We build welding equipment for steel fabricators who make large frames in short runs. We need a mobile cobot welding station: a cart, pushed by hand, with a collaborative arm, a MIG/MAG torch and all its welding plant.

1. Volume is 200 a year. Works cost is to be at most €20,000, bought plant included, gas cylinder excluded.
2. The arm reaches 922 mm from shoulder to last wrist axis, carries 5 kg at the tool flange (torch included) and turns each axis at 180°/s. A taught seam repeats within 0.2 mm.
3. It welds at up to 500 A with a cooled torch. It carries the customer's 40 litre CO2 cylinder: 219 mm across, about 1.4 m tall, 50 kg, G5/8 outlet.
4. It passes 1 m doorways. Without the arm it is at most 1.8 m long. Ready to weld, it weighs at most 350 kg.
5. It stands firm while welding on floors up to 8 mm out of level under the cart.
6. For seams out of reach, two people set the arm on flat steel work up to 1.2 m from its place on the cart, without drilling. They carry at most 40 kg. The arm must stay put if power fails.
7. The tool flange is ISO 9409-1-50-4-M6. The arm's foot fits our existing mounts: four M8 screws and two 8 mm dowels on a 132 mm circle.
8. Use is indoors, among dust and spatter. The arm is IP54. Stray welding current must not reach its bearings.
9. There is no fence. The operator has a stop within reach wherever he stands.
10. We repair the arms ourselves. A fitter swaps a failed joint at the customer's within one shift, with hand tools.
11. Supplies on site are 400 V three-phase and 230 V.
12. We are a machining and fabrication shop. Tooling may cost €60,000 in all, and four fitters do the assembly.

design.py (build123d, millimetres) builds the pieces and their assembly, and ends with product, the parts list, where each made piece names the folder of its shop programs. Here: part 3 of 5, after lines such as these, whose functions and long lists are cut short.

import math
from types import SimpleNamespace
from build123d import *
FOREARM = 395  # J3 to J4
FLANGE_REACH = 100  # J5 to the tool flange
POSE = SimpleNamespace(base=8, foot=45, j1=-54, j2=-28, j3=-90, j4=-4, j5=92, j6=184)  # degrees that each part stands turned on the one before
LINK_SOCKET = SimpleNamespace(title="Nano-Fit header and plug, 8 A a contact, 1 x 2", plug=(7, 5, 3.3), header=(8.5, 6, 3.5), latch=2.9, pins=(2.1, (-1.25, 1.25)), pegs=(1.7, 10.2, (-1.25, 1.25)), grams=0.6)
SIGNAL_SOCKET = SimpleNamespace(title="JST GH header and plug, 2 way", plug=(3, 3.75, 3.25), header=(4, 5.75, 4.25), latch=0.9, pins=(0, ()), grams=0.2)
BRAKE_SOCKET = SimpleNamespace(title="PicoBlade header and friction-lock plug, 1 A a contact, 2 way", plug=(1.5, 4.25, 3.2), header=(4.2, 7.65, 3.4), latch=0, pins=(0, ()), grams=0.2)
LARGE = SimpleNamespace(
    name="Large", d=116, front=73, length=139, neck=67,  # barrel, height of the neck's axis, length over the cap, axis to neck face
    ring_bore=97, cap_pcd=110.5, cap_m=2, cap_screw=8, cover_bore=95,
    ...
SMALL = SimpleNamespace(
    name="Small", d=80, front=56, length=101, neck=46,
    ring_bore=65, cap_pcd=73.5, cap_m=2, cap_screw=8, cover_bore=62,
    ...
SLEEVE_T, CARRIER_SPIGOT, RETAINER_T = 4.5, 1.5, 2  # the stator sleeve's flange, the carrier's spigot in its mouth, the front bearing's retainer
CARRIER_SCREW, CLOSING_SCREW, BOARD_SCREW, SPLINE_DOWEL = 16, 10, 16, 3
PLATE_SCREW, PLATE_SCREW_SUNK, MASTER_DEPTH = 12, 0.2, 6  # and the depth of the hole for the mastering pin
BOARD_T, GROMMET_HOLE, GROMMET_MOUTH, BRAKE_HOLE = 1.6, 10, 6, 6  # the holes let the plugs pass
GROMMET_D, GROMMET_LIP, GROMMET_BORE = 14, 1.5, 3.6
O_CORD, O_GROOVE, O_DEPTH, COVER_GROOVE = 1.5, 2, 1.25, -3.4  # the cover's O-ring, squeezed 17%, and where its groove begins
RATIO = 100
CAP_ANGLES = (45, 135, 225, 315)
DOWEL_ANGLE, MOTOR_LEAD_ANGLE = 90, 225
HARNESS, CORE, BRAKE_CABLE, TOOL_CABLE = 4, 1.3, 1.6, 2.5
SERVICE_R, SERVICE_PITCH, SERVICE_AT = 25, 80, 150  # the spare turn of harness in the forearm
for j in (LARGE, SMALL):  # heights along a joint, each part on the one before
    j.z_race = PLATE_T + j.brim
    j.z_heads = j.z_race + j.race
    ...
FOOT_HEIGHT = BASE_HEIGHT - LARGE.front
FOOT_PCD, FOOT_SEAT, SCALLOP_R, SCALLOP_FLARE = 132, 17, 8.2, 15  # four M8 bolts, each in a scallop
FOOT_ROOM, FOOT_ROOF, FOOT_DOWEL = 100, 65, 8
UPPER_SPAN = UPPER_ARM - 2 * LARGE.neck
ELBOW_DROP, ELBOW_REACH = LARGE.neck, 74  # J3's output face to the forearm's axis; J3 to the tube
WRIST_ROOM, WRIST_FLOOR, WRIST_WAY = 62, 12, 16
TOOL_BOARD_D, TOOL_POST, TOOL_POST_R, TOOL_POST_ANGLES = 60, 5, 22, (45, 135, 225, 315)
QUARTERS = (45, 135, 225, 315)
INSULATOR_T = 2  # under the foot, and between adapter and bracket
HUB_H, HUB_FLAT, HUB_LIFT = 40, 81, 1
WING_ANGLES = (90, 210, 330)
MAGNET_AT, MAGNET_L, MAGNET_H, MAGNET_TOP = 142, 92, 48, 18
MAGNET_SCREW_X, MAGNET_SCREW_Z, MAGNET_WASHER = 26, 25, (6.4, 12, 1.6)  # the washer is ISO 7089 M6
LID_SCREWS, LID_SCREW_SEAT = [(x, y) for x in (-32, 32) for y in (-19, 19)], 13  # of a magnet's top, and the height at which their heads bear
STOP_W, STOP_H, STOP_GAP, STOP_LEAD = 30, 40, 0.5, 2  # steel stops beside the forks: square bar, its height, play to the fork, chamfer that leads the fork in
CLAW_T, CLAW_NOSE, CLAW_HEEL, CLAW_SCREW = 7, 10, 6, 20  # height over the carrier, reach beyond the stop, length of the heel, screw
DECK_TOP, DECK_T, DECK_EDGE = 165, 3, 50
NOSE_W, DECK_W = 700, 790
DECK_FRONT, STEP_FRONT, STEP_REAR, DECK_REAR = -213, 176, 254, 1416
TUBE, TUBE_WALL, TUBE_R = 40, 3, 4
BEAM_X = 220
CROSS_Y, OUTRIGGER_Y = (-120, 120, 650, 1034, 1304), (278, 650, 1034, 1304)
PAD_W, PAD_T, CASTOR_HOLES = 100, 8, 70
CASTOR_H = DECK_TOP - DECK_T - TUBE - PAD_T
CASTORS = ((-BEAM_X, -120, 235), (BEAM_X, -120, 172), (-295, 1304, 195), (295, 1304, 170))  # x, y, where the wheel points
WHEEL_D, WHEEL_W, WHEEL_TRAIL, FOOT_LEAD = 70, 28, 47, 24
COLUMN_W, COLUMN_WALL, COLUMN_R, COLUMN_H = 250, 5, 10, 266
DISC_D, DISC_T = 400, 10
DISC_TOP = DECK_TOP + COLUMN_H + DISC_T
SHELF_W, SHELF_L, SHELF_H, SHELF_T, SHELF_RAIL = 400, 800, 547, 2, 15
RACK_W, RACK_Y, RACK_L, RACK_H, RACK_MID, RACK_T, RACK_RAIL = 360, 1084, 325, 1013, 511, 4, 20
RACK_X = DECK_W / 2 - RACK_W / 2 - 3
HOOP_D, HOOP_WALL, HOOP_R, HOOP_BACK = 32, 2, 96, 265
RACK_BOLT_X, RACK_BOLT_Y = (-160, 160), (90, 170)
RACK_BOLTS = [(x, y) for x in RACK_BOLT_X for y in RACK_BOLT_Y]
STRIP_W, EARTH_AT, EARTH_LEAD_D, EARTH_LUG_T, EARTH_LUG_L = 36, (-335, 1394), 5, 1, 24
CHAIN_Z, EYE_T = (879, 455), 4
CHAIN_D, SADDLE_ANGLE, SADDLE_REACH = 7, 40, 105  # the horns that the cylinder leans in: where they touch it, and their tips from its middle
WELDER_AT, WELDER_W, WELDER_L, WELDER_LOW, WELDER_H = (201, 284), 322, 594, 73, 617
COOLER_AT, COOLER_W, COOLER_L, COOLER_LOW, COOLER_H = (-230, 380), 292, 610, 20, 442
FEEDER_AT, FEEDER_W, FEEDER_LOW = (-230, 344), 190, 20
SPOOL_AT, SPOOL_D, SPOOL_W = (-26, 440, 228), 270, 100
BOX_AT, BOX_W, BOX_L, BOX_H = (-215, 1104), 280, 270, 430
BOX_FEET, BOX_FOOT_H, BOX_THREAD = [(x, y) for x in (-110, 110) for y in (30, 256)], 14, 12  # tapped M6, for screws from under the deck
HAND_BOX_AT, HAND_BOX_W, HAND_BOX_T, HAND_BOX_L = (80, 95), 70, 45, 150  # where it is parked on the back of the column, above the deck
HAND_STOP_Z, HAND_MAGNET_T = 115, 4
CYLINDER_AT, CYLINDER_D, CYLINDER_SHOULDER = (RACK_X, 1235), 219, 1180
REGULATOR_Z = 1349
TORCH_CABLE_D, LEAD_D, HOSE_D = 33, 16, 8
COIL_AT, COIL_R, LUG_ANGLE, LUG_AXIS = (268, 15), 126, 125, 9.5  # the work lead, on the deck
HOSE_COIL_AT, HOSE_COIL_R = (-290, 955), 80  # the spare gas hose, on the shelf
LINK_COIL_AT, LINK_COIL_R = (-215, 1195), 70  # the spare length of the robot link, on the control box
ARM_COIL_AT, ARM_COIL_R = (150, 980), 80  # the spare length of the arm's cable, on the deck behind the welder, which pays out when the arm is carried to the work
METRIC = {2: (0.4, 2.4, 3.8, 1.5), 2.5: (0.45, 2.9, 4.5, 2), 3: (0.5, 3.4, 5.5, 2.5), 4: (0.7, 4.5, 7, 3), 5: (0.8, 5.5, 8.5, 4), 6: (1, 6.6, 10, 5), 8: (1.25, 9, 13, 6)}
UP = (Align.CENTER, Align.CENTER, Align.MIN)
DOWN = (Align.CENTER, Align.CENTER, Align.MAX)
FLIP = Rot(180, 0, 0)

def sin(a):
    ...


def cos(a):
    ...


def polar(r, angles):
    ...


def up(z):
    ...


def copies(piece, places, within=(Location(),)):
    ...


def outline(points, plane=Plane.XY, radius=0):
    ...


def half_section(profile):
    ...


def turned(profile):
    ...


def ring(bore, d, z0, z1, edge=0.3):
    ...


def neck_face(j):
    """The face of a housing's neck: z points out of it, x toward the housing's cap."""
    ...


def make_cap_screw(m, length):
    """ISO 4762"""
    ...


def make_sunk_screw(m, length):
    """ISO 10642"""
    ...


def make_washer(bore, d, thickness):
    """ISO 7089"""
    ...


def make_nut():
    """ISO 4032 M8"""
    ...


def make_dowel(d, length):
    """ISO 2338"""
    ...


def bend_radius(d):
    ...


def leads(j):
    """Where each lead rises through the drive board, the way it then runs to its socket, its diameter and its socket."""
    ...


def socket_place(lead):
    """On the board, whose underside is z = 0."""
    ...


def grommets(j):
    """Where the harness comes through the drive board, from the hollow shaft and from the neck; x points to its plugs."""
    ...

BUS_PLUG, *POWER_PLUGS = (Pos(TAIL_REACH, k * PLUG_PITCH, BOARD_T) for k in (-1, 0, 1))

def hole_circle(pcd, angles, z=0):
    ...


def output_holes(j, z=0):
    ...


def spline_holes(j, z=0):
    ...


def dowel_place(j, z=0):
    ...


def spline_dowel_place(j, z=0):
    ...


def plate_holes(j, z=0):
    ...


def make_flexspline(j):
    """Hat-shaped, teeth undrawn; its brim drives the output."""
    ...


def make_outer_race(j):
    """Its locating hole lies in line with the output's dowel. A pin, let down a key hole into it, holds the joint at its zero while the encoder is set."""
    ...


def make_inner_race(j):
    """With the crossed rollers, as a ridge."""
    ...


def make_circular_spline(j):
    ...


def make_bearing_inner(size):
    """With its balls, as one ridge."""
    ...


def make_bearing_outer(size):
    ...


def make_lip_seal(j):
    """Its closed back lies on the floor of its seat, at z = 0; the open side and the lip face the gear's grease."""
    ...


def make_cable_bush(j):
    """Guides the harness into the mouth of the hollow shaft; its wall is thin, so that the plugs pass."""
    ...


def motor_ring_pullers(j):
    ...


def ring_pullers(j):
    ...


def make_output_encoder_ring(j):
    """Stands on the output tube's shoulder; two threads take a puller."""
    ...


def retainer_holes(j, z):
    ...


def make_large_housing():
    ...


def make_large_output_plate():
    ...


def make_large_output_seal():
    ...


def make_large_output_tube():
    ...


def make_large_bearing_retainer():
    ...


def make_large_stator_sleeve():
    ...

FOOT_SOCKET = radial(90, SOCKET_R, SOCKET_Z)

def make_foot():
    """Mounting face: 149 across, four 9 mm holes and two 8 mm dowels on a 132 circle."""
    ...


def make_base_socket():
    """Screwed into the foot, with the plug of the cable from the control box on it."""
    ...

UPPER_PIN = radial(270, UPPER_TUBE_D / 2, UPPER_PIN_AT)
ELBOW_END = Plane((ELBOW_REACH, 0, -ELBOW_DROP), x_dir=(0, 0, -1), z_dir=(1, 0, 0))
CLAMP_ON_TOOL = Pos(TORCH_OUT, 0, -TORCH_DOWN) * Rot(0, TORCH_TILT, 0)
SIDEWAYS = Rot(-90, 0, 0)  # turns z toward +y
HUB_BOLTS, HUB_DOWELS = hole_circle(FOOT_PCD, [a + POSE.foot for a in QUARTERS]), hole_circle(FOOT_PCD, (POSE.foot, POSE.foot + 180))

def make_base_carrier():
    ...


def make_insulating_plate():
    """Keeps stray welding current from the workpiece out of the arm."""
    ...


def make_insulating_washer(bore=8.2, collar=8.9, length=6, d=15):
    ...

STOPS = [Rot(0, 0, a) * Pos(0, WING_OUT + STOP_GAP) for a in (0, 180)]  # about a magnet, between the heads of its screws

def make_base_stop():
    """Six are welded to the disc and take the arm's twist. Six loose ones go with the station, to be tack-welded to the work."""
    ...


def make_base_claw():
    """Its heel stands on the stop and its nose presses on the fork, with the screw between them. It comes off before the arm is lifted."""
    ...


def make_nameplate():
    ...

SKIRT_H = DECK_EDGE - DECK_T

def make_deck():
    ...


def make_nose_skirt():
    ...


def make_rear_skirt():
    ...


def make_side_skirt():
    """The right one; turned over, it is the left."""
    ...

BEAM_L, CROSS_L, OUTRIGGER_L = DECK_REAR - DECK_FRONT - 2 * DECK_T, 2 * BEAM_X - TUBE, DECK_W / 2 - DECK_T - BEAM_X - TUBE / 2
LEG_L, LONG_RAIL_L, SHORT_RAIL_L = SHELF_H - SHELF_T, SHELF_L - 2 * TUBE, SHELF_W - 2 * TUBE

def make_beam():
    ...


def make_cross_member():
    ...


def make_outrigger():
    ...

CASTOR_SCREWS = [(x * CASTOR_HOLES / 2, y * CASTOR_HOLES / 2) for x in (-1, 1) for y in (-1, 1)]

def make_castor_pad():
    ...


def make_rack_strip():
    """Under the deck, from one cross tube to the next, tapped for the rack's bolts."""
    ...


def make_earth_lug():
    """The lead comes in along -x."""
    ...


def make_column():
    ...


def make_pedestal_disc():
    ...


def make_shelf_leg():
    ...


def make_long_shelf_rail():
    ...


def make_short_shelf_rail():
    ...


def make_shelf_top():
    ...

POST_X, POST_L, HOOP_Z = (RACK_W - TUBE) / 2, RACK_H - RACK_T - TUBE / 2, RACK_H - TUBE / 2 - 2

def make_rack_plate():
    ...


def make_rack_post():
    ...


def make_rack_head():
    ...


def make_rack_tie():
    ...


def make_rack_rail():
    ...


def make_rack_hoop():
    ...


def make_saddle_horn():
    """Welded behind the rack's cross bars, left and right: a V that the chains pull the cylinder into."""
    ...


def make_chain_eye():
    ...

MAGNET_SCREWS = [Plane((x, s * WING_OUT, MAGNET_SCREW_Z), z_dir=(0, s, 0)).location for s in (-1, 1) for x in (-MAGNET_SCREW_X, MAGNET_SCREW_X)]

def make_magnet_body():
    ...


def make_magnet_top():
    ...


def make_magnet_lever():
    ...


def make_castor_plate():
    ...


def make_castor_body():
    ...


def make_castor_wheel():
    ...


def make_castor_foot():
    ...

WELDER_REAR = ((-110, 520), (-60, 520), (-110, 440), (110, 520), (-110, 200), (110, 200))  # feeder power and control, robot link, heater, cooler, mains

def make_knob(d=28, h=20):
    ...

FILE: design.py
def make_lead_tie():
    """Binds the lug's barrel to the coil of the work lead; its tail stands up."""
    turn = (2 * LEAD_D, on_coil(LUG_ANGLE - 360)[2] - DECK_TOP)
    middle = (turn[0] / 2, (turn[1] + LUG_AXIS) / 2)
    with BuildPart() as tie:
        with BuildSketch(Plane.YZ.offset(6)):
            SlotCenterPoint(middle, turn, LEAD_D + 2.6)
            with Locations(turn):
                Rectangle(1.3, 125, align=(Align.CENTER, Align.MIN))
                Rectangle(6, LEAD_D / 2 + 7, align=(Align.CENTER, Align.MIN))
            SlotCenterPoint(middle, turn, LEAD_D, mode=Mode.SUBTRACT)
        extrude(amount=2.4, both=True)
    return tie.part


# ================================================================ torch cooler, bought
def cooler_section(y):
    with BuildSketch(Plane.XZ.offset(-y)) as section:
        with Locations((0, (COOLER_LOW + COOLER_H) / 2)):
            Rectangle(COOLER_W, COOLER_H - COOLER_LOW)
        fillet(section.vertices().group_by(Axis.Y)[-1], 16)
    return section.sketch


COOLER_PORTS, CAP_STRAP, COOLER_WRAP = ((128, 402), (128, 362)), 72, 34
COOLER_INLET = (80, 200)  # its supply, on its back


def make_cooler_cover():
    w = COOLER_W / 2
    with BuildPart() as cover:
        extrude(cooler_section(COOLER_WRAP), COOLER_WRAP - COOLER_L)
        for side in (-w, w):
            with Locations([(side, y, 62 + 10.4 * k) for y in (350, 490) for k in range(26)]):  # louvres
                Box(6, 104, 5, mode=Mode.SUBTRACT)
            with Locations((side, COOLER_L / 2, COOLER_H - 48)):  # seam of the lid
                Box(2, COOLER_L, 1.5, mode=Mode.SUBTRACT)
            with Locations([Location((side, y, z), (0, 90, 0)) for y, z in ((54, 380), (315, 380), (595, 380), (54, 205), (595, 205), (74, 34), (315, 34), (575, 34))]):
                Cylinder(4, 6)  # screw heads
        with Locations([(x, y, 0) for x in (-115, 115) for y in (55, 560)]):
            Cylinder(16, COOLER_LOW, align=UP)  # feet
        with Locations(Location((COOLER_INLET[0], COOLER_L, COOLER_INLET[1]), (90, 0, 0))):
            Cylinder(10, 20)
    return cover.part


def make_cooler_front():
    with BuildPart() as front:
        extrude(cooler_section(0), -COOLER_WRAP)
        with Locations([Pos(x, 12, z) * RIGHTWARD for x in (-COOLER_W / 2, COOLER_W / 2) for z in (34, 245)] + [Pos(129, 0, 245) * FORWARD]):
            Cylinder(4, 6)  # screw heads
        with BuildSketch(Plane.XZ):
            with Locations((-9, 270)):
                SlotOverall(258, 21, rotation=90)
        extrude(amount=-3, mode=Mode.SUBTRACT)
        with Locations([(-33 - 4 * (k % 4 == 0), 0, 147 + 15.9 * k) for k in range(17)]):  # the level's scale
            Box(10, 1, 1.5, mode=Mode.SUBTRACT)
    return front.part


def make_cooler_window():
    with BuildPart() as window:
        with BuildSketch(Plane.XZ):
            with Locations((-9, 270)):
                SlotOverall(258, 21, rotation=90)
        extrude(amount=-3)
    return window.part


def make_cooler_handle():
    with BuildPart() as handle:
        extrude(outline([(-102, 0), (-84, 0), (-84, 36), (84, 36), (84, 0), (102, 0), (102, 52), (-102, 52)], Plane.XZ), 12, both=True)
        fillet(handle.edges().filter_by(Axis.Y).group_by(Axis.Z)[-1], 16)
    return handle.part


def make_cooler_cap():
    return make_knob(62, 30)


def make_cooler_switch():
    with BuildPart() as switch:
        Box(22, 28, 6, align=UP)
    return switch.part


def make_hose_coupling():
    with BuildPart() as coupling:
        with BuildSketch():
            RegularPolygon(11, 6)
        extrude(amount=7)
        revolve(half_section([(0, 0), (16, 0), (16, 22, 1), (9, 22), (9, 30), (0, 30)]), Axis.Z)
    return coupling.part


def make_coupling_cap():
    """Dust cap that hangs on its strap."""
    with BuildPart() as cap:
        with BuildSketch():
            Circle(11)
            Rectangle(9, CAP_STRAP, align=(Align.CENTER, Align.MAX))
            Circle(8, mode=Mode.SUBTRACT)
        extrude(amount=2)
        with Locations((0, -CAP_STRAP, 0)):
            Cylinder(8, 14, align=UP)
    return cap.part


# ================================================================ wire feeder, bought
FEEDER_SIDE = [(2, 40), (30, FEEDER_LOW), (436, FEEDER_LOW), (470, 250), (216, 326), (130, 290), (2, 196)]
FEEDER_SLOPE = 36
FEEDER_PANEL = Plane((-40, 76, 236), x_dir=(1, 0, 0), z_dir=(0, -sin(FEEDER_SLOPE), cos(FEEDER_SLOPE)))
EURO_AT, EURO_D = (40, 0, 140), 38
FEEDER_HOOP, FEEDER_DIALS = 262, ((0, -42), (0, 30))  # the right side ends before the spool
FEEDER_BACK, FEEDER_REAR = 430, ((50, 48), (0, 48), (-50, 48))  # welding current, control, gas


def make_feeder_frame():
    w = FEEDER_W / 2
    with BuildPart() as frame:
        for x, points in ((-w, FEEDER_SIDE), (w - 8, [*FEEDER_SIDE[:2], (FEEDER_HOOP, FEEDER_LOW), (FEEDER_HOOP, 290), *FEEDER_SIDE[4:]])):
            side = Plane.YZ.offset(x)
            extrude(outline(points, side, 18), 8)
            extrude(outline([(50, 140), (202, 140), (202, 228), (148, 262), (50, 190)], side, 14), 8, mode=Mode.SUBTRACT)
            extrude(outline([(56, 48), (180, 48), (202, 80), (202, 120), (56, 120)], side, 14), 8, mode=Mode.SUBTRACT)
        for a, b in (((214, 288), (418, 242)), ((412, 206), (232, 48)), ((428, 206), (412, 40))):  # pressed beads
            with BuildSketch(Plane.YZ.offset(-w)):
                SlotCenterPoint(((a[0] + b[0]) / 2, (a[1] + b[1]) / 2), a, 14)
            extrude(amount=-3)
        with Locations((-w, 138, 130)):  # the strap across the window
            Box(4, 190, 26)
        extrude(outline([(2, 92), (2, 56), (14, 32), (40, FEEDER_LOW), (FEEDER_BACK, FEEDER_LOW), (FEEDER_BACK, 26), (44, 26), (20, 38), (8, 58), (8, 92)], Plane.YZ), w - 4, both=True)  # tray
        nose, crown = FEEDER_PANEL.from_local_coords((0, -84)), FEEDER_PANEL.from_local_coords((0, 66))
        extrude(outline([(2, 80), (2, 182), (nose.Y, nose.Z), (crown.Y, crown.Z), (crown.Y, 170), (40, 150), (40, 80)], Plane.YZ.offset(4 - w)), 104)  # control box
        with Locations(Location((0, 214, 310), (0, 90, 0))):
            Cylinder(11, FEEDER_W - 8)  # carrying handle
        with Locations((0, 150, 284), (0, FEEDER_HOOP - 20, 226)):
            Box(FEEDER_W - 8, 30, 12)  # cross ties
        with Locations([Pos(-w, y, z) * RIGHTWARD for y, z in ((434, 244), (450, 204), (400, 204), (228, 130), (52, 130))] + [Pos(x, 146, 290) for x in (-35, -12)]):
            Cylinder(4.5, 10)  # screw heads
        with Locations(Location((SPOOL_AT[0], SPOOL_AT[1], SPOOL_AT[2]), (0, 90, 0))):
            Cylinder(25, 2 * (w + SPOOL_AT[0]))  # braked spool hub
        with Locations([(x, y, 0) for x in (-68, 68) for y in (70, 350)]):
            Cylinder(13, FEEDER_LOW + 2, align=UP)  # feet
        with Locations((0, FEEDER_BACK - 3, FEEDER_LOW + 2)):
            Box(FEEDER_W - 8, 6, 50, align=UP)
        with Locations([Location((x, FEEDER_BACK, z), (-90, 0, 0)) for x, z in FEEDER_REAR]):
            Cylinder(11, 16, align=UP)
    return frame.part


def make_feeder_panel():
    with BuildPart() as panel:
        with BuildSketch(FEEDER_PANEL):
            with Locations((0, -8)):
                RectangleRounded(88, 140, 5)
        extrude(amount=1.5)
        with Locations(FEEDER_PANEL.offset(1.5)):
            with Locations(*FEEDER_DIALS):
                with PolarLocations(23, 11, -45, 270, endpoint=True):  # the dials' scales
                    Hole(1.8, 0.5)
            with Locations((24, -4)):
                Cylinder(7, 9, align=UP)  # inching key
    return panel.part


def make_feeder_plate():
    with BuildPart() as plate:
        with BuildSketch(Plane.XZ.offset(-2)):
            with Locations((-45, 152)):
                RectangleRounded(82, 50, 2)
        extrude(amount=0.8)
    return plate.part


def make_feeder_drive():
    with BuildPart() as drive:
        with Locations((EURO_AT[0], 14, 26)):
            with Locations((0, 106, 0)):
                Box(30, 120, 70, align=UP)  # pedestal
            with Locations((0, 90, 70)):
                Box(40, 180, 96, align=UP)  # roll housing
        with Locations([Location((EURO_AT[0] + 24, y, z), (0, 90, 0)) for y in (70, 130) for z in (122, 160)]):
            Cylinder(17, 14)  # drive and pressure rolls
        with Locations(Location((EURO_AT[0], 14, EURO_AT[2]), (90, 0, 0))):
            Cylinder(EURO_D / 2, 30, align=UP)  # Euro torch socket
        with Locations((EURO_AT[0], 50, 207)):
            Box(16, 20, 34)
    return drive.part


def make_torch_plug():
    return turned([(0, 0), (EURO_D, 0), (EURO_D, -10), (46, -10, 2), (46, 26), (42, 28), (42, 130), (47, 134), (47, 146, 2), (0, 146)])


def make_spool():
    with BuildPart() as spool:
        w = SPOOL_W / 2
        revolve(half_section([(50.2, -w), (SPOOL_D, -w), (SPOOL_D, 5 - w), (180, 5 - w), (180, w - 5), (SPOOL_D, w - 5), (SPOOL_D, w), (50.2, w)]), Axis.Z)
        with Locations((0, 0, w), (0, 0, -w)):
            with PolarLocations(88, 18):
                Box(80, 12, 4, mode=Mode.SUBTRACT)  # between the ribs
    return spool.part


def make_spool_nut():
    with BuildPart() as nut:
        add(ring(50, 84, SPOOL_W / 2 + 0.5, SPOOL_W / 2 + 19, 3))
        with Locations((0, 0, SPOOL_W / 2 + 5)):
            with PolarLocations(45, 6):
                Cylinder(11, 20, align=UP, mode=Mode.SUBTRACT)
    return nut.part


def make_spool_wire():
    return ring(180, SPOOL_D - 36, 5 - SPOOL_W / 2, SPOOL_W / 2 - 5)

# ================================================================ control box, bought
# Sockets for arm, welder link, mains and hand box, on the side that faces the middle of the cart, and the earth stud on its back
BOX_PORTS = [*(Pos(BOX_W / 2, y, z) * Rot(0, 90, 0) for y, z in ((110, 130), (130, 350), (230, 80), (200, 220))), Pos(-50, BOX_L, 80) * SIDEWAYS]
STOP_AT = (-80, 200)


def make_control_box():
    with BuildPart() as box:
        with Locations((0, BOX_L / 2, BOX_FOOT_H)):
            Box(BOX_W, BOX_L, BOX_H - BOX_FOOT_H, align=UP)
        fillet(box.edges().filter_by(Axis.Z), 6)
        with Locations((-BOX_W / 2, BOX_L - 30, BOX_FOOT_H)):  # seam of the door
            Box(3, 2, BOX_H - BOX_FOOT_H, align=UP, mode=Mode.SUBTRACT)
        with Locations(BOX_FEET):
            Cylinder(12, BOX_FOOT_H, align=UP)
            Cylinder(3, BOX_THREAD, align=UP, mode=Mode.SUBTRACT)
        with Locations(BOX_PORTS):
            Cylinder(12, 20)
    return box.part


def make_stop_button():
    return turned([(0, 0), (30, 0), (30, 10), (22, 10), (22, 18), (40, 18), (40, 26), (26, 32), (0, 33)])


def make_hand_box_magnet():
    """On the back of the hand box."""
    return turned([(0, -HAND_MAGNET_T), (50, -HAND_MAGNET_T, 0.5), (50, 0), (0, 0)])


def make_hand_box():
    """The operator holds its enabling switch while the arm runs. Between runs it sticks to cart or work by its magnetic back."""
    with BuildPart() as box:
        with BuildSketch(Plane.XZ):
            RectangleRounded(HAND_BOX_W, HAND_BOX_L, 10, align=(Align.CENTER, Align.MIN))
        extrude(amount=-HAND_BOX_T)
        fillet(box.faces().sort_by(Axis.Y)[-1].edges(), 4)
        with Locations([Pos(x, HAND_BOX_T, z) * SIDEWAYS for x in (-15, 15) for z in (30, 62)]):  # start, hold, mode and reset keys
            Cylinder(8, 4)
        with Locations((HAND_BOX_W / 2, HAND_BOX_T / 2, 60)):  # enabling switch
            Box(8, 18, 50)
        with Locations((0, HAND_BOX_T / 2, 0)):  # gland
            Cylinder(9, 16, align=DOWN)
    return box.part


# ================================================================ gas cylinder and regulator, bought
REGULATOR, OUTLET_D = Pos(0, 0, REGULATOR_Z) * Rot(0, 0, -12), 22.9  # G5/8


def make_gas_cylinder():
    with BuildPart() as cylinder:
        r, z = CYLINDER_D / 2, CYLINDER_SHOULDER
        with BuildSketch(Plane.XZ):
            with BuildLine():
                Polyline((r, z), (r, 12), (r - 12, 0), (0, 0), (0, z + 150), (42, z + 150), (42, z + 124), (50, z + 122), (50, z + 108))
                RadiusArc((50, z + 108), (r, z), 128)
            make_face()
        revolve(axis=Axis.Z)
        with Locations((-48, 0, z + 136)):  # lug of the neck clamp
            Box(24, 14, 22)
    return cylinder.part


def make_cylinder_band():
    return ring(CYLINDER_D, CYLINDER_D + 36, -14, 14, 3)


def make_cylinder_valve():
    with BuildPart() as valve:
        z = CYLINDER_SHOULDER + 150
        revolve(half_section([(0, z), (40, z), (40, z + 50), (50, z + 52), (50, z + 62, 2), (0, z + 62)]), Axis.Z)
        with BuildSketch(Plane.XY.offset(z + 62)):  # the spindle's square, for a key
            RectangleRounded(20, 20, 3)
        extrude(amount=24)
        with Locations(REGULATOR * Rot(0, 90, 0)):
            Cylinder(OUTLET_D / 2, 64)  # outlet and burst disc
    return valve.part


def make_regulator():
    with BuildPart() as regulator:
        with Locations(Rot(0, 90, 0)):
            add(turned([(0, 32), (OUTLET_D, 32), (OUTLET_D, 22), (30, 22, 2), (30, 54, 2), (14, 54), (14, 120), (20, 120), (20, 134), (14, 134), (14, 164), (22, 164), (22, 178, 2), (0, 178)]))
            with Locations((0, 0, 171)):
                with PolarLocations(12, 8):
                    Cylinder(2.5, 16, mode=Mode.SUBTRACT)  # flutes of the flow knob
        with Locations(Location((88, -22, 0), (90, 0, 0))):
            add(turned([(0, -50), (44, -50, 3), (44, -24), (56, -22), (56, 10), (52, 12), (52, 84, 3), (0, 84)]))  # body and heater
        with Locations((148, -22, 0)):
            add(turned([(0, -46), (8, -46), (8, -26), (18, -26), (18, 10), (24, 10), (24, 26), (0, 26)]))
            with Locations((0, 11, 0)):
                Box(14, 22, 14)
        with Locations((96, -30, 20)):
            Cylinder(7, 21, align=UP)
    return regulator.part


def make_regulator_gauge():
    """In its ribbed rubber guard."""
    with BuildPart() as gauge:
        revolve(half_section([(0, -14), (54, -14, 3), (54, 14, 3), (40, 14), (38, 12), (26, 12), (25, 13), (21, 13), (20, 12), (0, 12)]), Axis.Z)
        with PolarLocations(27, 24, 7.5):
            Box(2, 2, 16, mode=Mode.SUBTRACT)
    return gauge.part


def make_flow_tube():
    with BuildPart() as tube:
        revolve(half_section([(0, 0), (20, 0), (20, 96, 4), (0, 96)]), Axis.Z)
        with Locations([(0, -10, z) for z in range(16, 84, 8)]):  # its scale
            Box(8, 1.6, 0.8, mode=Mode.SUBTRACT)
    return tube.part


# ================================================================ where things stand
DECK = Pos(0, 0, DECK_TOP)
BASE = Pos(0, 0, DISC_TOP) * Rot(0, 0, POSE.base)
MAGNETS = [BASE * Rot(0, 0, a) * Pos(MAGNET_AT, 0, 0) for a in WING_ANGLES]
HUB_TOP = BASE * Pos(0, 0, HUB_LIFT + HUB_H)
FOOT = HUB_TOP * Pos(0, 0, INSULATOR_T) * Rot(0, 0, POSE.foot)
LARGE_NECK, SMALL_NECK = neck_face(LARGE).location, neck_face(SMALL).location

# OUT: the face that a joint drives; CASE: its housing
OUT1 = FOOT * Pos(0, 0, FOOT_HEIGHT)
CASE1 = OUT1 * Rot(0, 0, POSE.j1)
OUT2 = CASE1 * LARGE_NECK
CASE2 = OUT2 * Rot(0, 0, POSE.j2)
TUBE_ENDS = [CASE2 * LARGE_NECK, CASE2 * LARGE_NECK * Pos(0, 0, UPPER_SPAN) * FLIP]
CASE3 = TUBE_ENDS[1] * LARGE_NECK.inverse()
OUT3 = CASE3 * Rot(0, 0, POSE.j3)
PLUG = OUT3 * Plane((FOREARM - SMALL.neck, 0, -ELBOW_DROP), x_dir=(0, 0, -1), z_dir=(-1, 0, 0)).location
CASE4 = PLUG * SMALL_NECK.inverse()
OUT4 = CASE4 * Rot(0, 0, POSE.j4)
CASE5 = OUT4 * SMALL_NECK.inverse()
OUT5 = CASE5 * Rot(0, 0, POSE.j5)
CASE6 = OUT5 * SMALL_NECK.inverse()
OUT6 = CASE6 * Rot(0, 0, POSE.j6)
TOOL = OUT6 * Pos(0, 0, SMALL.front - FLANGE_REACH)
TORCH = TOOL * CLAMP_ON_TOOL
CASES, OUTS = [CASE1, CASE2, CASE3, CASE4, CASE5, CASE6], [OUT1, OUT2, OUT3, OUT4, OUT5, OUT6]
LARGE.cases, LARGE.outs, SMALL.cases, SMALL.outs = CASES[:3], OUTS[:3], CASES[3:], OUTS[3:]
TOOL_BOARD = OUT6 * Pos(0, 0, -WRIST_FLOOR - TOOL_POST) * FLIP

WELDER, COOLER, BOX = DECK * Pos(*WELDER_AT), DECK * Pos(*COOLER_AT), DECK * Pos(*BOX_AT)
FEEDER = DECK * Pos(*FEEDER_AT, SHELF_H)
SHELF = DECK * Pos(-DECK_W / 2, STEP_REAR)
FRAME = DECK * Pos(0, 0, -DECK_T - TUBE / 2)
RACK = DECK * Pos(RACK_X, RACK_Y)
CYLINDER = DECK * Pos(*CYLINDER_AT, RACK_T)
CASTOR_PLACES = [Pos(x, y) for x, y, _ in CASTORS]
RACK_BOLT_PLACES = [RACK * Pos(x, y) for x, y in RACK_BOLTS]
EARTH = DECK * Pos(*EARTH_AT)
SWIVELS = [Location((x, y, 0), (0, 0, a)) for x, y, a in CASTORS]
FORWARD = Rot(90, 0, 0)  # turns z toward the nose
RIGHTWARD = Rot(0, 90, 0)  # turns z toward +x
FORE_TUBE = OUT3 * ELBOW_END.location
CHAIN_EYES = [RACK * Pos(x, HOOP_BACK - HOOP_D / 2, z) * Rot(0, 0, 180) for z in CHAIN_Z for x in (-POST_X, POST_X)]
SADDLE_HORNS = [RACK * up(z) * Rot(0, a, 0) for z in (RACK_MID, RACK_T + POST_L) for a in (0, 180)]
HAND_BOX = DECK * Pos(HAND_BOX_AT[0], COLUMN_W / 2 + HAND_MAGNET_T, HAND_BOX_AT[1])
WORK_LUG = DECK * Pos(*COIL_AT) * Rot(0, 0, LUG_ANGLE - 90) * Pos(0, COIL_R - 2 * LEAD_D)
TORCH_PLUG = FEEDER * Pos(EURO_AT[0], -16, EURO_AT[2]) * FORWARD
GAS_OUTLET = FEEDER * Pos(-66, 2, 100) * FORWARD
COOLER_COUPLINGS = [COOLER * Pos(x, 0, z) * FORWARD for x, z in COOLER_PORTS]


def on_coil(a):
    """The work lead winds down to the deck, and then inward to its lug."""
    r = COIL_R - max(0, (-415 - a) / 5)
    return COIL_AT[0] + r * cos(a), COIL_AT[1] + r * sin(a), DECK_TOP + LEAD_D / 2 + max(0, (a + 400) / 14)


def in_case(j, piece, *within):
    """One copy, or one at each place within, for each of the three joints of a size; on_output likewise."""
    return copies(piece, j.cases, within or (Location(),))


def on_output(j, piece, *within):
    return copies(piece, j.outs, within or (Location(),))


def on_board(j, name):
    return up(j.z_board) * socket_place(leads(j)[name])


def at_grommets(j, *within):
    return [up(j.z_board) * grommet * place for grommet in grommets(j).values() for place in within or [Location()]]


# ================================================================ words for the product
LINKS = ["frame", "shoulder", "upper arm", "forearm", "wrist 1", "wrist 2", "tool"]
AXES = [
    SimpleNamespace(name=name, size=j, k=k % 3, case=CASES[k], out=OUTS[k], parent=LINKS[k], child=LINKS[k + 1], turns_case=k < 2, rotor=f"{name} rotor",
                    case_body=LINKS[k + (k < 2)], out_body=LINKS[k + (k >= 2)], range=[middle - half - pose, middle + half - pose])
    for k, (name, j, pose, middle, half) in enumerate([
        ("J1", LARGE, POSE.j1, POSE.j1, 175), ("J2", LARGE, POSE.j2, 0, 175), ("J3", LARGE, POSE.j3, -180, 160),
        ("J4", SMALL, POSE.j4, 0, 175), ("J5", SMALL, POSE.j5, 0, 175), ("J6", SMALL, POSE.j6, 180, 175)])]
J1, J2, J3, J4, J5, J6 = AXES
OUT_PARTS = ["output dowel", "output plate", "output tube", "cable bush", "lip seal", "flexspline", "outer race", "plate screw", "output screw", "output encoder ring", "tube bearing inner ring"]
HEAT_PARTS = ["heat tape", "heat block", "gap pad"]  # of the large joints only
CASE_PARTS = ["housing", "output seal", "inner race", "circular spline", "spline dowel", "spline screw", "stator sleeve", "bearing outer ring", "bearing retainer", "retainer screw",
              "stator", "windings", "wave washer", "bearing carrier", "closing screw", "carrier screw", "brake", "brake screw", "standoff", "encoder reader", "tube bearing outer ring",
              "drive board", "board screw", "link socket", "bus socket", "grommet", "motor socket", "brake socket", *HEAT_PARTS, "cover", "cover O-ring", "cap ring", "cap screw"]
ROTOR_PARTS = ["rotor shaft", "bearing inner ring", "bearing spacer", "wave generator", "circlip", "rotor", "brake disc", "motor encoder ring"]
WORLD = Location()
X, Y, Z = (1, 0, 0), (0, 1, 0), (0, 0, 1)
BACK_X, BACK_Y, BACK_Z = (-1, 0, 0), (0, -1, 0), (0, 0, -1)


def named(piece, count=1, first=1):
    return [f"{piece}-{k}" for k in range(first, first + count)]


def parts(axis, *pieces):
    """The copies of these pieces that belong to one joint."""
    j = axis.size
    counts = {"output screw": j.bolts, "spline screw": j.spline_bolts, "bearing outer ring": 2, "bearing inner ring": 2, "link socket": 4, "bus socket": 2, "grommet": 2, "plate screw": 2,
              "retainer screw": 3, "closing screw": 3, "carrier screw": 3, "brake screw": 3, "standoff": 3, "board screw": 3, "cap screw": len(CAP_ANGLES),
              **{piece: int(j is LARGE) for piece in HEAT_PARTS}}
    return [name for piece in pieces for name in named(f"{j.name} {piece}", counts.get(piece, 1), axis.k * counts.get(piece, 1) + 1)]


def xyz(place, point=(0, 0, 0)):
    return [round(v, 4) for v in (place * Pos(*point)).position]


def way(place, direction=Z):
    return [round(v, 6) for v in ((place * Pos(*direction)).position - place.position).normalized()]


def made(name, material, finish):
    return {name: {"folder": name.lower().replace(" ", "_"), "material": material, "finish": finish}}


def standard(name, size, finish="zinc steel"):
    return {name: {"bought": size, "finish": finish}}


def unit(title, *pieces, **words):
    """A bought unit, from the name, material, finish and grams of each of its pieces, and its threads if it has any."""
    return {name: {"bought": title, "material": material, "finish": finish, "grams": grams, **({"threads": threads} if threads else {}), **words}
            for name, material, finish, grams, *threads in pieces}


def thread(male, d, pitch, start, end):
    return {"male": male, "d": d, "pitch": pitch, "from": list(start), "to": list(end)}


def standoff(name, m, length, flats, stud):
    pitch, grams = METRIC[m][0], round(flats * flats * length * 0.0072, 1)
    return unit(f"brass standoff M{m} x {length}, stud {stud}, hexagon {flats}",
                (name, "brass", "brass", grams, thread(True, m, pitch, (0, 0, 0), (0, 0, -stud)), thread(False, m, pitch, (0, 0, length), (0, 0, length - min(8, length - 0.5)))))


def joint_pieces(j):
    n, steel, (bore, d, width) = j.name, "alloy steel", j.bearing
    flexspline, outer, inner, spline, cam, stack, coil, magnets, brake, disc = j.grams
    pitch = METRIC[j.m][0]
    return {
        **made(f"{n} housing", CAST_ALLOY, WHITE), **made(f"{n} output plate", ALLOY, "dark grey anodised"), **made(f"{n} output tube", ALLOY, "aluminium"),
        **made(f"{n} rotor shaft", "alloy steel 42CrMo4", "steel"), **made(f"{n} bearing retainer", "stainless steel 304", "stainless steel"),
        **made(f"{n} bearing spacer", "steel C45", "steel"), **made(f"{n} stator sleeve", ALLOY, "aluminium"),
        **made(f"{n} bearing carrier", ALLOY, "aluminium"), **made(f"{n} drive board", "FR4", "green"), **made(f"{n} cover", ALLOY, WHITE), **made(f"{n} cap ring", ALLOY, "#f0602c paint"),
        **made(f"{n} output seal", "rubber NBR", "black rubber"),
        **unit(f"strain wave reducer, high-torque hat type {j.gear} with sealed crossed roller bearing, {RATIO} to 1, " + "{} N m nominal, {} lasting, {} peak".format(*j.gear_torque),
               (f"{n} flexspline", steel, "steel", flexspline), (f"{n} inner race", "bearing steel", "steel", inner),
               (f"{n} outer race", "bearing steel", "steel", outer, *(thread(False, j.plate_m, METRIC[j.plate_m][0], xyz(hole, (0, 0, j.z_race)), xyz(hole, (0, 0, j.z_heads))) for hole in plate_holes(j))),
               (f"{n} circular spline", "ductile iron", "blackened steel", spline, *(thread(False, j.m, pitch, xyz(hole, (0, 0, j.z_web)), xyz(hole, (0, 0, j.z_spline))) for hole in spline_holes(j))),
               (f"{n} wave generator", steel, "steel", cam)),
        **unit(f"frameless torque motor {j.motor_d} x {j.stack}, bore {j.rotor_bore}, " + "{} N m lasting, {} peak, wound for {} mNm/A".format(*j.motor_torque, j.torque_constant),
               (f"{n} stator", "laminated silicon steel", "steel", stack), (f"{n} windings", "copper, potted", "copper", coil), (f"{n} rotor", "steel ring with neodymium magnets", "nickel", magnets)),
        **unit(f"thin section bearing {bore} x {d} x {width}, radial, sealed", (f"{n} bearing outer ring", "bearing steel", "ground steel", j.bearing_grams),
               (f"{n} bearing inner ring", "bearing steel", "ground steel", j.bearing_grams)),
        **unit("thin section bearing {} x {} x {}, radial, shielded".format(*j.tube_bearing), (f"{n} tube bearing outer ring", "bearing steel", "ground steel", j.tube_bearing[1] // 9),
               (f"{n} tube bearing inner ring", "bearing steel", "ground steel", j.tube_bearing[1] // 9)),
        **unit(f"thin spring-applied brake {j.brake_torque} N m, 48 V, bore {j.hub_d}, {j.brake_d} x {j.brake_w}",
               (f"{n} brake", "steel, copper coil", "zinc steel", brake), (f"{n} brake disc", "steel hub with linings", "black linings", disc)),
        **unit(f"dual absolute magnetic encoder {j.encoder_d}, 19 bit, two rings and plug-in reader", (f"{n} encoder reader", "aluminium, glass-epoxy board", "blue", j.encoder_d // 3),
               (f"{n} motor encoder ring", "steel, magnetic rubber", "blackened steel", j.encoder_d // 2,
                *(thread(False, 2, 0.4, xyz(hole), xyz(hole, (0, 0, j.z_brake + j.brake_w + 1 - j.z_encoder))) for hole in motor_ring_pullers(j))),
               (f"{n} output encoder ring", "steel, magnetic rubber", "blackened steel", j.encoder_d // 3, *(thread(False, 2, 0.4, xyz(hole), xyz(hole, (0, 0, -j.encoder_w))) for hole in ring_pullers(j)))),
        **unit(f"wave spring washer {d - 0.4:g} x {j.wave[0]} x {j.wave[1]}, free height {j.wave_free}, {j.preload} N",
               (f"{n} wave washer", "spring steel", "bright steel", round((d * d - j.wave[0] ** 2) * j.wave[1] / 170, 1)), flexible=True),
        **unit(f"shaft circlip DIN 471 {j.hub_d} x {j.clip[1]}, groove {j.clip[0]} x {j.clip[1] + 0.1:g}", (f"{n} circlip", "spring steel", "blackened steel", round(j.hub_d * j.clip[1] / 16, 1)), flexible=True),
        **unit(f"rotary shaft seal {j.land_d} x {j.seal[0]} x {j.seal[1]}, type A, FKM", (f"{n} lip seal", "rubber FKM", "black rubber", j.seal[1] - 1)),
        **unit(f"flanged plastic bush {j.tube_bore - 1} x {j.tube_bore} x 9", (f"{n} cable bush", "PA6", BLACK, j.tube_bore / 40)),
        **standoff(f"{n} standoff", j.small_m, j.post, j.post_af, j.stud),
        **socket(f"{n} link socket", LINK_SOCKET), **socket(f"{n} bus socket", SIGNAL_SOCKET), **socket(f"{n} motor socket", j.motor_socket), **socket(f"{n} brake socket", BRAKE_SOCKET),
        **grommet(f"{n} grommet"), **standard(f"{n} plate screw", f"ISO10642 M{j.plate_m}x{PLATE_SCREW}", BLACKENED),
        **standard(f"{n} cover O-ring", f"ORING {j.room - 2 * O_DEPTH:g}x{O_CORD}", "black rubber"),
        **standard(f"{n} spline dowel", f"ISO2338 {SPLINE_DOWEL}x{j.spline_dowel}", "steel"), **standard(f"{n} retainer screw", f"ISO10642 M{j.retainer_m}x{j.retainer_screw}", BLACKENED),
        **standard(f"{n} output dowel", f"ISO2338 {j.dowel}x{j.dowel_l}", "steel"), **standard(f"{n} cap screw", f"ISO10642 M{j.cap_m}x{j.cap_screw}", "stainless steel"),
        **standard(f"{n} output screw", f"ISO4762 M{j.m}x{j.out_screw}", BLACKENED), **standard(f"{n} spline screw", f"ISO4762 M{j.m}x{j.spline_screw}", BLACKENED),
        **standard(f"{n} carrier screw", f"ISO4762 M{j.carrier_m}x{CARRIER_SCREW}", BLACKENED), **standard(f"{n} brake screw", f"ISO4762 M{j.small_m}x{j.brake_screw}", BLACKENED),
        **standard(f"{n} closing screw", f"ISO4762 M{j.carrier_m}x{CLOSING_SCREW}", BLACKENED), **standard(f"{n} board screw", f"ISO4762 M{j.small_m}x{BOARD_SCREW}")}


def socket(name, kind):
    return unit(kind.title, (name, "PA6", BLACK, kind.grams))


def grommet(name):
    return unit(f"slit strain-relief grommet for a {GROMMET_HOLE} mm hole, {GROMMET_HOLE} x {GROMMET_BORE}, {BOARD_T} mm panel", (name, "rubber EPDM", "black rubber", 0.6), flexible=True)


def joint_joins(axis, driven):
    """Both encoder rings and the tube's bearing sit on a low-strength retainer and can be drawn off; the rest is bonded for good."""
    pairs = [("output tube", "output plate", "glue"), ("cable bush", "output tube", "glue"), ("lip seal", "output plate", "press"), ("output seal", "housing", "glue"),
             ("output encoder ring", "output tube", "glue"), ("tube bearing inner ring", "output tube", "glue"), ("tube bearing outer ring", "encoder reader", "press"),
             ("spline dowel", "housing", "press"), ("stator", "stator sleeve", "glue"), ("rotor", "rotor shaft", "glue"), ("motor encoder ring", "rotor shaft", "glue"),
             ("wave generator", "rotor shaft", "press"), ("circlip", "rotor shaft", "snap"), ("bearing inner ring", "rotor shaft", "press"),
             *((f"{name} socket", "drive board", "solder") for name in ("link", "bus", "motor", "brake")),
             ("heat tape", "drive board", "glue"), ("heat block", "heat tape", "glue"), ("gap pad", "heat block", "glue")]
    return [[a, b, how] for first, second, how in pairs for a in parts(axis, first) for b in parts(axis, second)] + [[*parts(axis, "output dowel"), driven, "press"]]


def put(names, direction=Z, travel=80, place=WORLD):
    return {"put": [names] if isinstance(names, str) else names, "from": way(place, direction), "travel": travel}


def each(names, places, direction=Z, travel=30):
    return [put(name, direction, travel, place) for name, place in zip(names, places)]


def group(name, first, *steps):
    return {"group": name, "steps": [{"put": [first] if isinstance(first, str) else first}, *steps]}


def joint_groups(axis):
    """What is built on the bench for one joint. The cartridge, from wave generator to motor encoder, is pressed together with both ends of its shaft free to be backed up, and is run in and tested whole.
    The spline's dowel is pressed into the bare housing, with an anvil under the web, so that no press force passes the gear's bearing."""
    j, (outer, inner) = axis.size, (parts(axis, f"bearing {which} ring") for which in ("outer", "inner"))

    def fit(*pieces, direction=Z):
        return put(parts(axis, *pieces), direction, j.length, axis.case)

    return [group(f"{axis.name} output", parts(axis, "output plate"), fit("output tube"), fit("cable bush", direction=BACK_Z), fit("lip seal"),
                  fit("flexspline", "outer race", "inner race", "circular spline"), fit("plate screw", direction=BACK_Z)),
            group(f"{axis.name} case", parts(axis, "housing"), fit("spline dowel", direction=BACK_Z), fit("output seal", direction=BACK_Z)),
            group(f"{axis.name} cartridge", parts(axis, "stator sleeve"), put([outer[0], inner[0]], Z, j.length, axis.case), fit("bearing retainer"), fit("retainer screw"),
                  fit("stator", "windings"), fit("rotor shaft"), fit("rotor"), put([outer[1], inner[1]], Z, j.length, axis.case), fit("wave washer"), fit("bearing carrier"), fit("closing screw"),
                  *(fit(piece, direction=BACK_Z) for piece in ("bearing spacer", "wave generator", "circlip")),
                  fit("standoff"), fit("brake", "brake disc"), fit("brake screw"), fit("motor encoder ring")),
            group(f"{axis.name} reader", parts(axis, "encoder reader"), fit("tube bearing outer ring", "tube bearing inner ring")),
            group(f"{axis.name} electronics", parts(axis, "drive board"), fit("link socket", "bus socket", "motor socket", "brake socket"),
                  *(fit(piece) for piece in HEAT_PARTS if j is LARGE))]


def joint_module(axis):
    """A whole joint, which is run in, has its encoders set at the mastering pin and is leak-tested on the bench, and is stocked as a spare.
    It opens from the side of its cap: the cartridge lifts out on three screws, and frees the gear's."""
    output, case, cartridge, reader, electronics = ([f"@{axis.name} {name}"] for name in ("output", "case", "cartridge", "reader", "electronics"))
    stack = [parts(axis, "output screw"), case, parts(axis, "spline screw"), cartridge, parts(axis, "carrier screw"), parts(axis, "output encoder ring"), reader, electronics, parts(axis, "board screw")]
    return group(f"{axis.name} joint", output, *(put(names, Z, axis.size.length + 20, axis.case) for names in stack))


def joint_steps(axis):
    """With its cap off, a joint is threaded on the harness, set on pilot and dowel of the face that it drives, and screwed down through its key holes."""
    stack = [parts(axis, "output dowel"), f"@{axis.name} joint", parts(axis, "grommet"), f"@{axis.name} cover", parts(axis, "cap ring"), parts(axis, "cap screw")]
    return [put(names, Z, 30, axis.case) for names in stack]


def cover_group(axis):
    return group(f"{axis.name} cover", parts(axis, "cover"), put(parts(axis, "cover O-ring"), BACK_Z, 20, axis.case))


def bond_flange(end):
    return [put(f"Tube flange-{end + 1}", BACK_Z, 50, TUBE_ENDS[end]), put(f"Lock pin-{end + 1}", Z, 20, TUBE_ENDS[end] * UPPER_PIN)]


def close_flange(end):
    """The screws come in beside the tube. The band is stretched over the flange beforehand, waits further up the tube, and is slid down over them."""
    place, half = TUBE_ENDS[end], LARGE.bolts // 2
    paths = [[[round(length * v, 4) for v in way(place, direction)] for length, direction in ((14, Z), (70, side))] for side in (Y, BACK_Y)]
    return [*({"put": named("Tube flange screw", half, (2 * end + k) * half + 1), "path": path} for k, path in enumerate(paths)), put(f"Sealing band-{end + 1}", Z, 60, place)]


def via(body, place, point, direction):
    return [body, xyz(place, point), way(place, direction)]


def backward(points):
    return [[body, point, [-v for v in direction]] for body, point, direction in points[::-1]]


def into_socket(body, board, lead):
    """Up through a board and round into its plug."""
    (x, y), heading, d, kind = lead
    r, z = bend_radius(d), BOARD_T + kind.header[2] / 2
    return [via(body, board, (x, y, z - r), Z), via(body, board, (x + r * cos(heading), y + r * sin(heading), z), (cos(heading), sin(heading), 0))]


def to_board(axis, lead):
    return into_socket(axis.case_body, axis.case * up(axis.size.z_board), leads(axis.size)[lead])


def into_grommet(body, grommet):
    return [via(body, grommet, (0, 0, z), Z) for z in (-GROMMET_LIP, BOARD_T + GROMMET_LIP)]


def tails(body, grommet):
    """Beyond a grommet the harness parts into three flat pairs, each of which arches over to its plug."""
    r, top = bend_radius(CORE), BOARD_T + GROMMET_LIP
    for k, plug, kind in zip((-1, 0, 1), (BUS_PLUG, *POWER_PLUGS), (SIGNAL_SOCKET, LINK_SOCKET, LINK_SOCKET)):
        arch = grommet * Pos(0, k * CORE, top) * Rot(0, 0, 40 * k)
        yield cable(CORE, BLACK, [via(body, arch, (0, 0, 0), Z), via(body, arch, (r, 0, r), X), via(body, grommet * plug, (0, 0, kind.header[2] / 2), X)])


def grommet_of(axis, name):
    return axis.case_body, axis.case * up(axis.size.z_board) * grommets(axis.size)[name]


def through_shaft(axis):
    """From the driven face up the output tube, where the harness twists, to the drive board."""
    return [via(axis.out_body, axis.out, (0, 0, axis.size.z_tube), Z), *into_grommet(*grommet_of(axis, "through"))]


def through_neck(axis):
    """From the face of the neck past the motor to the drive board."""
    return [*(via(axis.case_body, axis.case, point, direction) for point, direction in axis.size.neck_way), *into_grommet(*grommet_of(axis, "neck"))]


def service_loop():
    """A loose turn in the forearm's tube, 100 mm longer than the way straight through, so that the wrist can be drawn off its spigot before it is unplugged."""
    rise = SERVICE_PITCH / (2 * math.pi * SERVICE_R)
    return [via("forearm", FORE_TUBE * Rot(0, 0, a), (SERVICE_R, 0, SERVICE_AT + SERVICE_PITCH * (a / 360 - 0.5)), (0, 1, rise)) for a in range(0, 361, 90)]


def draped(start, points, end):
    """A free cable between two ends; a point is x, y, z on the frame, or has its body first."""
    points = [(p[0], p[1:]) if isinstance(p[0], str) else ("frame", p) for p in points]
    line = [Vector(*p) for p in (start[1], *(p for _, p in points), end[1])]
    turns = [((b - a).normalized() + (c - b).normalized()).normalized() for a, b, c in zip(line, line[1:], line[2:])]
    return [start, *([body, [round(v, 1) for v in p], [round(v, 3) for v in t]] for (body, p), t in zip(points, turns)), end]


def cable(d, finish, *stretches):
    return {"d": d, "finish": finish, "through": [point for stretch in stretches for point in stretch]}


def joint_cables(axis):
    j, places, side = axis.size, leads(axis.size), axis.case * Rot(0, 0, MOTOR_LEAD_ANGLE)
    past_brake = [via(axis.case_body, side, (j.lead_r, 0, j.z_leads), (sin(j.lead_lean), 0, cos(j.lead_lean))), via(axis.case_body, side, (j.motor_r, 0, j.z_brake + 4), Z)]
    return [*(tail for name in grommets(j) for tail in tails(*grommet_of(axis, name))), cable(j.motor_cable, "red plastic", past_brake, to_board(axis, "motor")),
            cable(BRAKE_CABLE, "yellow plastic", [via(axis.case_body, axis.case, (*places["brake"][0], j.z_brake + j.brake_w), Z)], to_board(axis, "brake"))]


def chain(left, right, z):
    """Taut from eye to eye, round the back of the cylinder."""
    r = (CYLINDER_D + CHAIN_D) / 2
    wrap = [xyz(CYLINDER, (x, y, z - RACK_T)) for x, y in polar(r, (99, 90, 81))]
    return cable(CHAIN_D, "zinc steel", draped(via("frame", left, (0, 12, 0), BACK_X), wrap, via("frame", right, (0, 12, 0), BACK_X)))


def welder_socket(k):
    return via("frame", WELDER, (WELDER_REAR[k][0], WELDER_L + 12, WELDER_REAR[k][1]), BACK_Y)


def feeder_socket(k):
    return via("frame", FEEDER, (FEEDER_REAR[k][0], FEEDER_BACK + 16, FEEDER_REAR[k][1]), Y)


def box_socket(k):
    return via("frame", BOX * BOX_PORTS[k], (0, 0, 10), Z)


def hinge(name, on, moves, place, **words):
    return {"name": name, "type": "hinge", "on": on, "moves": moves, "at": xyz(place), "axis": way(place), **words}


ALLOY, CAST_ALLOY, STEEL = "aluminium 6061-T6", "aluminium A356", "mild steel S235"
WHITE, GREY, YELLOW, ORANGE, BLACK, BLACKENED, BRIGHT = "#f2f2ee paint", "#383a40 paint", "#e3bd22 paint", "#ee6420 paint", "black plastic", "blackened steel", "aluminium"
CART = ["Deck", "Nose skirt", "Rear skirt", "Side skirt", "Beam", "Cross member", "Outrigger", "Castor pad", "Rack strip", "Column", "Pedestal disc", "Base stop", "Shelf leg", "Long shelf rail", "Short shelf rail", "Shelf top"]
CYLINDER_RACK = ["Rack plate", "Rack post", "Rack head", "Rack tie", "Rack rail", "Rack hoop", "Chain eye", "Saddle horn"]
TORCH_PARTS = ["Torch body-1", "Torch sleeve-1", "Torch nut-1", "Torch neck-1", "Torch nozzle-1"]
TOOL_SOCKETS = [*named("Tool link socket", 2), "Tool bus socket-1", *named("Tool key socket", 2), "Tool signal socket-1"]
DRIVEN = ["Foot-1", "Large housing-1", "Elbow-1", "Small housing-2", "Small housing-3", "Wrist ring-1"]  # what each joint's output is screwed to

WORK_LEAD_WAY = [(226, 222, 208), (290, 165, 206), *(on_coil(a) for a in range(35, -560, -45))]
LINK_COIL = [(LINK_COIL_AT[0] + x, LINK_COIL_AT[1] + y, DECK_TOP + BOX_H + 5 + 1.5 * k) for k, (x, y) in enumerate(polar(LINK_COIL_R, range(0, -720, -45)))]
HOSE_COIL = [(HOSE_COIL_AT[0] + x, HOSE_COIL_AT[1] + y, DECK_TOP + SHELF_H + HOSE_D / 2 + 2 * k) for k, (x, y) in enumerate(polar(HOSE_COIL_R, range(190, -270, -45)))]
ARM_COIL = [(ARM_COIL_AT[0] + x, ARM_COIL_AT[1] + y, DECK_TOP + 6 + 1.5 * k) for k, (x, y) in enumerate(polar(ARM_COIL_R, range(90, -855, -45)))]
APPROACH, SEAM_START, LIFT, HOME = (-49.3, 56.1, -49, -26.1, -15.2, 31.4, 1), (-49.3, 52.3, -28.5, -9.4, -15.2, 31.4, 0.3), (33.6, 31.9, -15.6, -10.2, 13.8, 167, 0.3), (0, 0, 0, 0, 0, 0, 1.3)
SEAM_RUN = [(-40.4, 40, -11.5, -2.5, -16.4, 22.3, 0.4), (-28.6, 31.7, -1.2, 2.7, -17.5, 10.1, 0.4), (-14, 28, 3.7, 8, -18, -5, 0.4),
            (1.9, 29.7, 3.2, 13.6, -17.3, -21.5, 0.4), (6.7, 44.8, -17.3, -2.8, -16.8, 19.1, 0.3), (15.5, 55.6, -34.4, -16.4, -10.5, 54.5, 0.3),
            (24.8, 56.3, -36.2, -19.8, -1.4, 88.1, 0.3), (32.1, 46.2, -20.9, -11.2, 8, 123.8, 0.3), (33.6, 30.9, 0.1, 4.5, 13.8, 167.1, 0.3)]


def move(row, **more):
    return {"move": {**{axis.name: angle for axis, angle in zip(AXES, row)}, **more}, "seconds": row[-1]}


if __name__ == "__main__":
    assembly = Compound(children=[
        DECK * up(-DECK_T) * make_deck(),  # Deck-1
        DECK * Pos(0, DECK_FRONT + DECK_T, -DECK_EDGE) * FORWARD * make_nose_skirt(),  # Nose skirt-1
        DECK * Pos(0, DECK_REAR, -DECK_EDGE) * FORWARD * make_rear_skirt(),  # Rear skirt-1
        *copies(make_side_skirt(), [DECK * up(-DECK_T - SKIRT_H / 2) * Rot(0, a, 0) for a in (0, 180)]),  # Side skirt
        *copies(make_beam(), [FRAME * Pos(x, DECK_FRONT + DECK_T) * SIDEWAYS for x in (-BEAM_X, BEAM_X)]),  # Beam
        *copies(make_cross_member(), [FRAME * Pos(-CROSS_L / 2, y) * RIGHTWARD for y in CROSS_Y]),  # Cross member
        *copies(make_outrigger(), [FRAME * Pos(x, y) * RIGHTWARD for x in (DECK_T - DECK_W / 2, BEAM_X + TUBE / 2) for y in OUTRIGGER_Y]),  # Outrigger
        *copies(make_castor_pad(), CASTOR_PLACES, [up(CASTOR_H)]),  # Castor pad
        *copies(make_rack_strip(), [RACK * Pos(x, 0, -DECK_T - PAD_T) for x in RACK_BOLT_X]),  # Rack strip
        DECK * make_column(),  # Column-1
        up(DISC_TOP - DISC_T) * make_pedestal_disc(),  # Pedestal disc-1
        *copies(make_base_stop(), MAGNETS, STOPS),  # Base stop
        *copies(make_shelf_leg(), [SHELF * Pos(x, y) for x in (TUBE / 2, SHELF_W - TUBE / 2) for y in (TUBE / 2, SHELF_L - TUBE / 2)]),  # Shelf leg
        *copies(make_long_shelf_rail(), [SHELF * Pos(x, TUBE, LEG_L - SHELF_RAIL / 2) * SIDEWAYS for x in (TUBE / 2, SHELF_W - TUBE / 2)]),  # Long shelf rail

        *copies(make_short_shelf_rail(), [SHELF * Pos(TUBE, y, LEG_L - SHELF_RAIL / 2) * Rot(0, 0, -90) * SIDEWAYS for y in (TUBE / 2, SHELF_L - TUBE / 2)]),  # Short shelf rail
        SHELF * up(LEG_L) * make_shelf_top(),  # Shelf top-1
        *copies(make_castor_plate(), CASTOR_PLACES),  # Castor plate
        *copies(make_castor_body(), SWIVELS),  # Castor body
        *copies(make_castor_wheel(), SWIVELS, [Pos(WHEEL_TRAIL, 0, WHEEL_D / 2) * FORWARD]),  # Castor wheel
        *copies(make_castor_foot(), SWIVELS, [Pos(-FOOT_LEAD, 0)]),  # Castor foot
        *copies(make_cap_screw(8, 16), CASTOR_PLACES, [Pos(x, y, CASTOR_H - 6) * FLIP for x, y in CASTOR_SCREWS]),  # Castor screw
        RACK * make_rack_plate(),  # Rack plate-1
        *copies(make_rack_post(), [RACK * Pos(x, TUBE / 2, RACK_T) * Rot(0, 0, a) for x, a in ((-POST_X, 180), (POST_X, 0))]),  # Rack post
        RACK * Pos(0, TUBE / 2, RACK_T + POST_L) * Rot(0, -90, 0) * make_rack_head(),  # Rack head-1
        RACK * Pos(TUBE - RACK_W / 2, TUBE / 2, RACK_MID) * RIGHTWARD * make_rack_tie(),  # Rack tie-1
        *copies(make_rack_rail(), [RACK * Pos(x, TUBE, RACK_MID) * SIDEWAYS for x in (-POST_X, POST_X)]),  # Rack rail
        *copies(make_rack_hoop(), [RACK * Pos(x, 0) for x in (-POST_X, POST_X)]),  # Rack hoop
        *copies(make_chain_eye(), CHAIN_EYES),  # Chain eye
        *copies(make_saddle_horn(), SADDLE_HORNS),  # Saddle horn
        *copies(make_cap_screw(8, 16), RACK_BOLT_PLACES, [up(RACK_T)]),  # Rack bolt
        EARTH * make_earth_lug(),  # Earth lug-1
        EARTH * up(EARTH_LUG_T) * make_cap_screw(8, 12),  # Earth screw-1
        EARTH * up(-DECK_T) * FLIP * make_nut(),  # Earth nut-1
        BASE * up(HUB_LIFT) * make_base_carrier(),  # Base carrier-1
        BASE * Pos(0, -HUB_FLAT, HUB_LIFT + HUB_H / 2) * FORWARD * make_nameplate(),  # Nameplate-1
        *copies(make_magnet_body(), MAGNETS),  # Magnet body
        *copies(make_magnet_top(), MAGNETS),  # Magnet top
        *copies(make_magnet_lever(), MAGNETS),  # Magnet lever
        *copies(make_cap_screw(4, 20), MAGNETS, [Pos(x, y, MAGNET_H + LID_SCREW_SEAT) for x, y in LID_SCREWS]),  # Magnet top screw
        *copies(make_washer(*MAGNET_WASHER), MAGNETS, MAGNET_SCREWS),  # Magnet washer
        *copies(make_cap_screw(6, 20), MAGNETS, [place * up(MAGNET_WASHER[2]) for place in MAGNET_SCREWS]),  # Magnet screw
        *copies(make_base_claw(), MAGNETS, [stop * up(HUB_LIFT + HUB_H) for stop in STOPS]),  # Base claw
        *copies(make_cap_screw(6, CLAW_SCREW), MAGNETS, [stop * Pos(0, STOP_W / 2, HUB_LIFT + HUB_H + CLAW_T) for stop in STOPS]),  # Claw screw
        HUB_TOP * make_insulating_plate(),  # Insulating plate-1
        *copies(make_dowel(FOOT_DOWEL - 0.03, 20), [HUB_TOP * up(-10)], HUB_DOWELS),  # Foot dowel
        FOOT * make_foot(),  # Foot-1
        *copies(make_insulating_washer(), [FOOT], hole_circle(FOOT_PCD, QUARTERS, FOOT_SEAT)),  # Insulating washer
        *copies(make_cap_screw(8, 35), [FOOT], hole_circle(FOOT_PCD, QUARTERS, FOOT_SEAT + INSULATOR_T)),  # Foot bolt
        FOOT * FOOT_SOCKET * make_base_socket(),  # Base socket-1
        *on_output(LARGE, make_dowel(LARGE.dowel, LARGE.dowel_l), *dowel_place(LARGE, -LARGE.dowel_in)),  # Large output dowel
        *on_output(LARGE, make_large_output_plate()),  # Large output plate
        *on_output(LARGE, make_large_output_tube()),  # Large output tube
        *on_output(LARGE, make_cable_bush(LARGE)),  # Large cable bush
        *on_output(LARGE, make_lip_seal(LARGE), up(LARGE.z_seal)),  # Large lip seal
        *on_output(LARGE, make_flexspline(LARGE)),  # Large flexspline
        *on_output(LARGE, make_outer_race(LARGE)),  # Large outer race
        *on_output(LARGE, make_sunk_screw(LARGE.plate_m, PLATE_SCREW), *(place * FLIP for place in plate_holes(LARGE, PLATE_SCREW_SUNK))),  # Large plate screw
        *on_output(LARGE, make_cap_screw(LARGE.m, LARGE.out_screw), *output_holes(LARGE, LARGE.z_heads)),  # Large output screw
        *on_output(LARGE, make_output_encoder_ring(LARGE)),  # Large output encoder ring
        *on_output(LARGE, make_bearing_inner(LARGE.tube_bearing), up(LARGE.z_tube_bearing)),  # Large tube bearing inner ring
        *in_case(LARGE, make_large_housing()),  # Large housing
        *in_case(LARGE, make_large_output_seal()),  # Large output seal
        *in_case(LARGE, make_inner_race(LARGE)),  # Large inner race
        *in_case(LARGE, make_circular_spline(LARGE)),  # Large circular spline
        *in_case(LARGE, make_dowel(SPLINE_DOWEL, LARGE.spline_dowel), spline_dowel_place(LARGE, LARGE.z_web - LARGE.spline_dowel / 2)),  # Large spline dowel
        *in_case(LARGE, make_bearing_outer(LARGE.bearing), up(LARGE.z_bearing), up(LARGE.z_rear_bearing)),  # Large bearing outer ring
        *in_case(LARGE, make_large_bearing_retainer(), up(LARGE.z_retainer)),  # Large bearing retainer
        *in_case(LARGE, make_sunk_screw(LARGE.retainer_m, LARGE.retainer_screw), *retainer_holes(LARGE, LARGE.z_retainer + RETAINER_T)),  # Large retainer screw
        *in_case(LARGE, make_cap_screw(LARGE.m, LARGE.spline_screw), *spline_holes(LARGE, LARGE.z_seat)),  # Large spline screw
        *in_case(LARGE, make_large_stator_sleeve()),  # Large stator sleeve
